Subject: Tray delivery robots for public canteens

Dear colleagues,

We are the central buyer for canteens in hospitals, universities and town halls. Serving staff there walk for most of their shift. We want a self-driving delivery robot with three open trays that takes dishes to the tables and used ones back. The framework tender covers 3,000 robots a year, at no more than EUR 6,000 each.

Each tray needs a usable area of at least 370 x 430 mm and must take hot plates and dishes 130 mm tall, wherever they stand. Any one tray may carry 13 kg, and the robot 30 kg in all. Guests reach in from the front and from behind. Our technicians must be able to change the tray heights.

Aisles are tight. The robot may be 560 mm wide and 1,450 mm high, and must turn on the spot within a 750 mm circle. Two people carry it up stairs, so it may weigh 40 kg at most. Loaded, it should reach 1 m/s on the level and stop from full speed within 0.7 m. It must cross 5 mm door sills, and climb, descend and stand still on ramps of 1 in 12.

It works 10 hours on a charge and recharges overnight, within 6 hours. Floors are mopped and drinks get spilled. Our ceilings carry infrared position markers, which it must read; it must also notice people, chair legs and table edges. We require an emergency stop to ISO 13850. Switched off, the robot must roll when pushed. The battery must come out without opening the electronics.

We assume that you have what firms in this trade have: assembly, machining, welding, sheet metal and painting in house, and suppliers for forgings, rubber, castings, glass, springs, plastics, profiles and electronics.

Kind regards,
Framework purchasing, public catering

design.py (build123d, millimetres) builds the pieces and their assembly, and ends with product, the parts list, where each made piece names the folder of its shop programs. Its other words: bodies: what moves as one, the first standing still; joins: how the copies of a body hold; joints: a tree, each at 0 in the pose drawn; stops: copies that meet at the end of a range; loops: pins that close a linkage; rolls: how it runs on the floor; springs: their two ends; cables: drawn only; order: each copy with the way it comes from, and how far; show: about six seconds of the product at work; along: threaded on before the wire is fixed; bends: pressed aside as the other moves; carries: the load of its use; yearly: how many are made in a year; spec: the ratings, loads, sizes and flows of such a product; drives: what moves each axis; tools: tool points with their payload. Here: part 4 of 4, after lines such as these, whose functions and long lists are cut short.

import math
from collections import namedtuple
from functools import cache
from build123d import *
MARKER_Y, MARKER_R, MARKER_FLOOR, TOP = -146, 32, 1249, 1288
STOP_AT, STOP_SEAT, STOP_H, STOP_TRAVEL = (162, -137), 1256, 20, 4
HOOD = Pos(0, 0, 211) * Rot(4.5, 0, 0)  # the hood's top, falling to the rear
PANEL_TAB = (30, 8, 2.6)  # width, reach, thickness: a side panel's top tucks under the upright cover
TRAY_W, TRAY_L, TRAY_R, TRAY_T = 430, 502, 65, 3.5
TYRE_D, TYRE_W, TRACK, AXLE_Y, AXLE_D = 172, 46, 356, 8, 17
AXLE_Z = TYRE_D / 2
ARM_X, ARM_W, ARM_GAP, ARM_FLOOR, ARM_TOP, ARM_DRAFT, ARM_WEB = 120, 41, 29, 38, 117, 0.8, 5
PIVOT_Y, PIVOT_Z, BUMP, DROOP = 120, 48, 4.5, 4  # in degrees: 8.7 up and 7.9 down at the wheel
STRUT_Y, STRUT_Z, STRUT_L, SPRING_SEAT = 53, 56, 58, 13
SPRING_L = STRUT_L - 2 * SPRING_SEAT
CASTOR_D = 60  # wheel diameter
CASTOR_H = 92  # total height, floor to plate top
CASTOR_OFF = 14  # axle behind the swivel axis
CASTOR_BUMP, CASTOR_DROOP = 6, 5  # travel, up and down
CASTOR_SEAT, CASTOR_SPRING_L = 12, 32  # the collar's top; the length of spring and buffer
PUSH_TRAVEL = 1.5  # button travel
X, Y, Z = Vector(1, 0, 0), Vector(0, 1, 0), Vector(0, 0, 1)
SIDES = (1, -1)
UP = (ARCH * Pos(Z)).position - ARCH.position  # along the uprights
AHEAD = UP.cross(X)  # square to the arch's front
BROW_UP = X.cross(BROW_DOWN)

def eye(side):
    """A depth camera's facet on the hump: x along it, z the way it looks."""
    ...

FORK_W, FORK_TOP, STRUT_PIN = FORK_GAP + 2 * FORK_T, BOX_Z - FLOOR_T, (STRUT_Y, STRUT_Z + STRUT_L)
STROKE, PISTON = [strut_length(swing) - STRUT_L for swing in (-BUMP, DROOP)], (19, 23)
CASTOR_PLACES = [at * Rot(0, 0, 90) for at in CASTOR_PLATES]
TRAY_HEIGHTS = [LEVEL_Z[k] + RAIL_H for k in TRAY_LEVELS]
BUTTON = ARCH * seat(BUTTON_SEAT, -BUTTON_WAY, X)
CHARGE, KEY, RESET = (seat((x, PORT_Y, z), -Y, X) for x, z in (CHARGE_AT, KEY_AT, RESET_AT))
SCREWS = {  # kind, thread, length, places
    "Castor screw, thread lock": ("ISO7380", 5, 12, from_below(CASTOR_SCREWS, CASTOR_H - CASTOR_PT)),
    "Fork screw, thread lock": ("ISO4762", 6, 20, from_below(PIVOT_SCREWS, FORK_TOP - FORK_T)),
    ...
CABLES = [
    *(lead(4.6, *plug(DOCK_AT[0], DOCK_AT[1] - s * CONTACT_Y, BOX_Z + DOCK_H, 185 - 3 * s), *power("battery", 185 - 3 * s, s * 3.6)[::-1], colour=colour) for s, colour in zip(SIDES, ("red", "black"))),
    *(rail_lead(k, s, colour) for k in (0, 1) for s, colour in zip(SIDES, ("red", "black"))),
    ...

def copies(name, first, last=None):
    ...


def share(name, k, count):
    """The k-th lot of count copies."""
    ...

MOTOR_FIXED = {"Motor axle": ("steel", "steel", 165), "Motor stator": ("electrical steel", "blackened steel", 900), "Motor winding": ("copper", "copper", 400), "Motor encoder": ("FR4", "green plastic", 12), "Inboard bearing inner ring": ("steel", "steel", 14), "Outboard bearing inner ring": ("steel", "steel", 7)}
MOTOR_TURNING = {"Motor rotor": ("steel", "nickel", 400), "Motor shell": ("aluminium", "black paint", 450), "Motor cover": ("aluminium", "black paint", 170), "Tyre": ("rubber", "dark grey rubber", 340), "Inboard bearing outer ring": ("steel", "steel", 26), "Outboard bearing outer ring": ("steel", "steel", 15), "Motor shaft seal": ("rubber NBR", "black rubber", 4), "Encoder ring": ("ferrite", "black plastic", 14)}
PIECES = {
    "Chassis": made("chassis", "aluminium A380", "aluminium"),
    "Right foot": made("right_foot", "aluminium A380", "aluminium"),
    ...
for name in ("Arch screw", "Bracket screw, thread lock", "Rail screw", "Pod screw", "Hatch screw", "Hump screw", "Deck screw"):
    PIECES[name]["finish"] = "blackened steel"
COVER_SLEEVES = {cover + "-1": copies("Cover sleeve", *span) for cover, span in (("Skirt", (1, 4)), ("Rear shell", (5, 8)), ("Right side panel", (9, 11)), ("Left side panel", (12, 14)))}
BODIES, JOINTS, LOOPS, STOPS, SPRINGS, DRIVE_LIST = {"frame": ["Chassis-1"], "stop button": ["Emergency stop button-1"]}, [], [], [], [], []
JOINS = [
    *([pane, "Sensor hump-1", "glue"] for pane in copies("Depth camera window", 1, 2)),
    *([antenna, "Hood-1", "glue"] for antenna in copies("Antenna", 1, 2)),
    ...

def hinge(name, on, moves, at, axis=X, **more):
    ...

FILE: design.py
for k, (s, side) in enumerate(zip(SIDES, ("right", "left"))):
    x, n = s * ARM_X, k + 1
    arm, wheel, barrel, rod = (f"{side} {part}" for part in ("arm", "wheel", "strut body", "strut rod"))
    BODIES |= {
        arm: [*(f"{part}-{n}" for part in ("Swing arm", "Axle clamp", "Strut pin", "Strut clip", *MOTOR_FIXED)), *share("Pivot bush", k, 2), *share("Clamp screw, thread lock", k, 4)],
        wheel: [f"{part}-{n}" for part in MOTOR_TURNING],
        barrel: [f"Strut body-{n}"],
        rod: [f"Strut rod-{n}", f"Strut head-{n}"],
    }
    hinge(f"{side} suspension", "frame", arm, (x, PIVOT_Y, PIVOT_Z), range=[-BUMP, DROOP], holds_by="load")  # the floor sets it, against the strut's spring
    hinge(f"{side} strut pivot", arm, barrel, (x, STRUT_Y, STRUT_Z), range=[-DROOP - 1, BUMP + 1])  # the strut stays nearly plumb as the arm swings
    JOINTS.append({"name": f"{side} strut", "type": "slide", "on": barrel, "moves": rod, "at": [x, STRUT_Y, STRUT_Z + PISTON[0]], "axis": [0, 0, 1], "range": STROKE})
    hinge(wheel, arm, wheel, (s * TRACK / 2, AXLE_Y, AXLE_Z))
    LOOPS.append({"between": [rod, "frame"], "at": [x, *STRUT_PIN], "axis": [1, 0, 0]})
    STOPS += [{"joint": f"{side} suspension", "at": end, "between": [f"Strut rod-{n}", f"Strut body-{n}"]} for end in (-BUMP, DROOP)]
    SPRINGS.append({"copy": f"Suspension spring-{n}", "from": [barrel, [x, STRUT_Y, STRUT_Z + SPRING_SEAT]], "to": [rod, [x, STRUT_Y, STRUT_Z + SPRING_SEAT + SPRING_L]]})
    DRIVE_LIST.append({"joint": wheel, "by": [f"Motor stator-{n}", f"Motor rotor-{n}"], "rated": 7, "peak": 18, "speed": 800, "brake": False})

CASTOR_NAMES = ["front right castor", "rear right castor", "front left castor", "rear left castor"]
for n, (name, at) in enumerate(zip(CASTOR_NAMES, CASTOR_PLACES), 1):
    stem, travel, low = f"{name} stem", [-CASTOR_DROOP, CASTOR_BUMP], at.position + Z * CASTOR_SEAT
    BODIES |= {stem: [f"Castor stem-{n}"], f"{name} fork": [f"Castor fork-{n}"], f"{name} wheel": [f"Castor wheel-{n}"]}
    JOINTS.append({"name": f"{name} suspension", "type": "slide", "on": "frame", "moves": stem, "at": list(at.position), "axis": [0, 0, 1], "range": travel, "holds_by": "load"})  # it droops into a dip, or as the body rises
    STOPS += [{"joint": f"{name} suspension", "at": end, "between": [f"Castor stem-{n}", f"Castor plate-{n}"]} for end in travel]
    SPRINGS.append({"copy": f"Castor spring-{n}", "from": [stem, list(low)], "to": ["frame", list(low + Z * CASTOR_SPRING_L)]})
    hinge(f"{name} swivel", stem, f"{name} fork", at.position, Z)
    hinge(f"{name} wheel", f"{name} fork", f"{name} wheel", (at * Pos(-CASTOR_OFF, 0, CASTOR_D / 2 - CASTOR_H)).position)
JOINTS.append({"name": "emergency stop", "type": "slide", "on": "frame", "moves": "stop button", "at": [*STOP_AT, STOP_SEAT], "axis": [0, 0, -1], "range": [0, STOP_TRAVEL]})
for name, at in (("power button", BUTTON), ("reset button", RESET)):
    BODIES[name] = [name.capitalize() + "-1"]
    JOINTS.append({"name": name, "type": "slide", "on": "frame", "moves": name, "at": list(at.position), "axis": list(-Plane(at).z_dir), "range": [0, PUSH_TRAVEL]})


def step(names, way=None, travel=30):
    return {"put": [names] if isinstance(names, str) else names, **({"from": [round(c, 5) for c in way], "travel": travel} if way else {})}


def path(names, *moves):
    return {"put": [names] if isinstance(names, str) else names, "path": [[round(c, 3) for c in move] for move in moves]}


def aside(name, steps, way, travel):
    return [{"group": name, "steps": steps}, step("@" + name, way, travel)]


def fasten(name, first=1, last=None, travel=None):
    """Each screw goes in along its own axis; those that point one way share a step."""
    _, _, length, places = SCREWS[name]
    ways = {}
    for k in range(first, (last or len(places)) + 1):
        ways.setdefault(tuple(round(c, 5) + 0 for c in Plane(places[k - 1]).z_dir), []).append(f"{name}-{k}")
    return [step(names, way, travel or length + 2) for way, names in ways.items()]


def castor_steps(n):
    return [step([f"Castor {part}-{n}" for part in ("plate", "stem", "spring", "buffer", "fork", "wheel")], -Z, 80), *fasten("Castor screw, thread lock", 4 * n - 3, 4 * n, 90)]


def wheel_module(k):
    out, n = X * SIDES[k], k + 1
    strut = aside(f"strut {n}", [step([f"Strut body-{n}", f"Strut rod-{n}"]), step(f"Suspension spring-{n}", Z, 40), step(f"Strut head-{n}", Z, 12)], Z, 70)
    fork = aside(f"fork {n}", [step(f"Pivot fork-{n}"), step(share("Fork dowel", k, 2), Z, 12)], Z, 90)
    return aside(f"wheel module {n}", [
        step(f"Swing arm-{n}"), step(f"Pivot bush-{2 * k + 1}", X, 10), step(f"Pivot bush-{2 * k + 2}", -X, 10),
        *strut, step(f"Strut pin-{n}", out, 48), step(f"Strut clip-{n}", Y, 12), *fork, step(share("Fork pin", k, 2), out, 66), step(share("Fork clip", k, 2), Y, 12),
        step([f"{part}-{n}" for part in (*MOTOR_FIXED, *MOTOR_TURNING)], -Z, 20), step(f"Axle clamp-{n}", -Z, 15), *fasten("Clamp screw, thread lock", 4 * k + 1, 4 * k + 4),
    ], -Z, 140)


def sleeved(cover, *more):
    """A lower cover, with its sleeves pressed in."""
    return {"group": cover.lower(), "steps": [step(cover + "-1"), step(COVER_SLEEVES[cover + "-1"], -Z, 5), *more]}


def tray_steps(k):
    rails = [step(f"Tray-{k + 1}"), step(share("Tray rail", k, 2), -Z, 20), *fasten("Tray screw", 6 * k + 1, 6 * k + 6)]
    return [
        step(f"Tray bracket-{2 * k + 1}", -X, 40), step(f"Tray bracket-{2 * k + 2}", X, 40), *fasten("Bracket screw, thread lock", 4 * k + 1, 4 * k + 4),
        {"group": f"tray {k + 1}", "steps": rails}, path(f"@tray {k + 1}", Z * 10, -Y * 520), *fasten("Rail screw", 4 * k + 1, 4 * k + 4),
    ]


# Wheel modules, castors, speakers and battery come off from below. Skirt, rear shell and side panels are unscrewed from below and come off to the front, the rear and the sides.
# The deck's four screws are reached through the gap under it. With deck and hatch off, the fuses, all three boards, computer, lidar and sensor hump come out at the top. The arch stays on.
ORDER = [
    step("Chassis-1"), step(copies("Grommet", 1, 2), -Z, 70), *(s for n in (1, 2, 3, 4) for s in castor_steps(n)),
    *(step([f"Speaker {part}-{n}" for part in ("frame", "magnet", "cone", "terminals")], -Z, 50) for n in (1, 2)), step(copies("Speaker grille", 1, 2), -Z, 10), *fasten("Speaker screw"),
    *wheel_module(0), *wheel_module(1), *fasten("Fork screw, thread lock", travel=110), step(["Battery socket-1", *copies("Battery contact", 1, 2)], Z, 15), *fasten("Socket screw"), step(copies("Hood post", 1, 4), Z, 12),
    *aside("connectors", [step("Connector panel-1"), step(["Charge socket-1", "Charge socket cap-1"], -Y), step(["Key switch-1", "Reset button body-1", "Reset button-1"], -Y), step(["Charge socket nut-1", "Key switch nut-1", "Reset button nut-1"], Y)], Z, 30), *fasten("Panel screw"),
    *(part for k, side in enumerate(("Right", "Left")) for part in aside(f"foot {k + 1}", [step(f"{side} foot-1"), step(share("Foot dowel", k, 2), -Z, 12)], Z, 20)), *fasten("Foot screw, thread lock"),
    step("Thermal pad-1", Z, 10), step(["Power board-1", "Computer-1", "Heat spreader-1", *copies("Drive board", 1, 2)], Z, 30), *fasten("Board screw"), *fasten("Computer screw"),
    *aside("hood", [step("Hood-1"), step(copies("Antenna", 1, 2), -Z, 20), step(copies("Post sleeve", 1, 4), -Z, 10)], UP, 320), step(copies("Deck block", 1, 4), Z, 10), *fasten("Post screw, thread lock"),
    {"group": "lidar", "steps": [step(["Lidar-1", "Lidar window-1"]), step("Lidar mount-1", -Z, 10), *fasten("Lidar screw")]}, path("@lidar", Z * 7, Z * 3 - Y * 11, Z * 100), *fasten("Mount screw", travel=100),
    *aside("hump", [
        step("Sensor hump-1"), *(step(f"Depth camera window-{k + 1}", -eye(s).z_dir, 40) for k, s in enumerate(SIDES)),
        *aside("depth cameras", [step("Camera bracket-1"), *(step([f"Depth camera-{k + 1}", *share("Depth camera lens", k, 2), f"Depth camera projector-{k + 1}"], eye(s).z_dir, 15) for k, s in enumerate(SIDES)), *fasten("Camera screw")], -BROW_UP, 50),
        *fasten("Web screw"),
    ], BROW_UP, 30), *fasten("Hump screw"),
    step(["Right upright-1", "Left upright-1"], UP, 120), *fasten("Upright screw, thread lock"), step(copies("Upright cover", 1, 2), UP, 870),
    step("Arch bar-1", UP, 60), *fasten("Arch screw"),
    step("Head plate-1", UP, 50), *fasten("Plate screw"), step("Camera stand-1", UP, 20), *fasten("Stand screw"),
    *aside("cap", [step("Arch cap-1"), step(["Emergency stop body-1", "Emergency stop button-1"], Z, 45), step("Emergency stop nut-1", -Z, 30)], UP, 180),
    step("Marker camera-1", Z, 40), *fasten("Cap screw"), step("Lens collar-1", Z, 10), step("Marker housing-1", Z, 55), step("Marker window-1", Z, 10),
    *aside("head rear", [step("Head rear-1"), step(copies("Voice speaker", 1, 2), AHEAD, 40), step(["Power button body-1", "Power button-1"], Plane(BUTTON).z_dir, 28), step("Power button nut-1", -Plane(BUTTON).z_dir, 22)], -AHEAD, 80),
    *fasten("Head screw"), *aside("head front", [step("Head front-1"), *(step(f"Pod insert-{k}", Plane(at).z_dir, 8) for k, at in enumerate(SCREWS["Pod screw"][3], 1)), step(["Display-1", "Display glass-1"], AHEAD, 25)], AHEAD, 30),
    *fasten("Pod screw"),
    step("Hatch-1", Z, 60), *fasten("Hatch screw", travel=70), path("Deck-1", Z * 30, -Y * 450), *fasten("Deck screw", travel=100),
    sleeved("Skirt", step("Light strip-1", Z, 10)), path("@skirt", -Z * 10, Y * 20 - Z * 8, Y * 70 - Z * 22), sleeved("Rear shell"), step("@rear shell", -Plane(HOOD).y_dir, 80), *fasten("Cover screw, thread lock", 1, 8, 60),
    *(part for s, name in zip(SIDES, ("Right side panel", "Left side panel")) for part in (sleeved(name), path("@" + name.lower(), -UP * (PANEL_TAB[1] + 1), X * s * 90))), *fasten("Cover screw, thread lock", 9, travel=40),
    *aside("battery", [step("Battery-1"), step("Battery pad-1", Z, 10)], -Z, 100), step("Battery pan-1", -Z, 35), *fasten("Pan screw, thread lock"),
    *(s for k in (2, 1, 0) for s in tray_steps(k)), step(copies("Tray mat", 1, 3), Z, 25),
]

product = {
    "name": "Restaurant tray delivery robot",
    "yearly": 3000,
    "pieces": PIECES,
    "bodies": BODIES,
    "joins": JOINS,
    "joints": JOINTS,
    "loops": LOOPS,
    "stops": STOPS,
    "springs": SPRINGS,
    "bends": [[f"Castor buffer-{n}", f"Castor stem-{n}"] for n in (1, 2, 3, 4)],
    "drives": DRIVE_LIST,
    "tools": [{"on": f"Tray-{k + 1}", "at": [0, 0, z + TRAY_T], "payload_kg": 10} for k, z in enumerate(TRAY_HEIGHTS)],  # 30 kg in all; one tray alone bears 13
    "carries": [{"on": ["Tray-3"], "newtons": 128}],
    "rolls": {"along": [0, 1, 0], "wheels": [["right wheel", "Tyre-1"], ["left wheel", "Tyre-2"], *([f"{name} wheel", f"Castor wheel-{n}"] for n, name in enumerate(CASTOR_NAMES, 1))]},
    # Supply rails
    #   Pack, 25.2 V (21 to 29.4), with its own 40 A fuse: blind-mate socket, 2 x 4 mm2 to the power board, 30 A fuse; 26 A at most.
    #   Charger, 7 A: 3 x 1 mm2, 10 A fuse. The socket is dead until the charger's plug grounds its third contact; the supervisor reads that and keeps the motor rails off.
    #   Logic, 25.2 V, 5 A fuse: with the key on, the head's power button starts it, and the supervisor on the power board holds it until the computer has shut down.
    #   12 V, 5 A, from the logic supply, 3.9 A with all sound at full: computer, light strip (dimmed by the supervisor), relay coils, and the display by the head's supply lead up the left upright.
    #   Motor rails, 25.2 V, 5.5 A rated and 12 A peak each: bus MOSFETs, then for each wheel a 15 A fuse, a relay and 2 x 1.5 mm2 to its drive board.
    #   From there a phase lead (3 x 1.5 mm2; 7.5 A rated, 20 A peak) and a lead for Hall sensors and encoder run through each axle's bore.
    #   The relays close without voltage, and the bus MOSFETs then ramp the drives' capacitors up with 2.5 A. At each start the supervisor proves from the rails that MOSFETs and relays both open.
    #   Each drive board has its gate and logic supply, CAN and the stop signal by its control lead, so it keeps counting while its rail is off.
    #   Stop button, two NC channels at 12 V, up the right upright: the drives brake at once, and timers that need no software open the MOSFETs after 1.5 s and the relays after 2.2 s.
    #   On the level the drives speed up at 0.5 m/s2 and brake at 1.2 m/s2, in an emergency too (0.6 m from 1.2 m/s). With 30 kg the tyres need a friction of 0.31 for that.
    #   The body then nods 0.3 degrees on its springs; the rear castors stay down with the 30 kg up to 100 ahead of the trays' middle.
    #   On a slope, which the inertial sensor tells, the robot runs at 0.5 m/s and brakes at 0.35 m/s2 (0.36 m), which down 5 degrees asks the same friction.
    #   The hub motors have no holding brake. Stopped on a slope, the drives short their windings, which leaves a creep of 0.1 m/s on 5 degrees; on the level, and switched off, the wheels run free and the robot can be pushed.
    #   USB 5 V from the computer: lidar, both depth cameras and the head; marker camera, voice speakers and power button plug into the display's board, which passes the button's wire down the supply lead.
    #   Music speakers, antennas and reset button plug into the computer. There is no fan: the chassis, whose underside is in the open air, cools the computer.
    "cables": CABLES,
    "order": ORDER,
    "show": [
        {"move": {"roll": 700}, "seconds": 2},
        {"light": True, "seconds": 0.6},
        {"move": {f"{name} swivel": 180 for name in CASTOR_NAMES}, "seconds": 0.7},
        {"move": {"roll": 0}, "seconds": 2},
        {"move": {"emergency stop": STOP_TRAVEL}, "seconds": 0.3},
    ],
    "spec": {"size": [500, 516, TOP], "grams": 35000, "volts": 25.2, "watts": 55, "run_hours": 10},
}
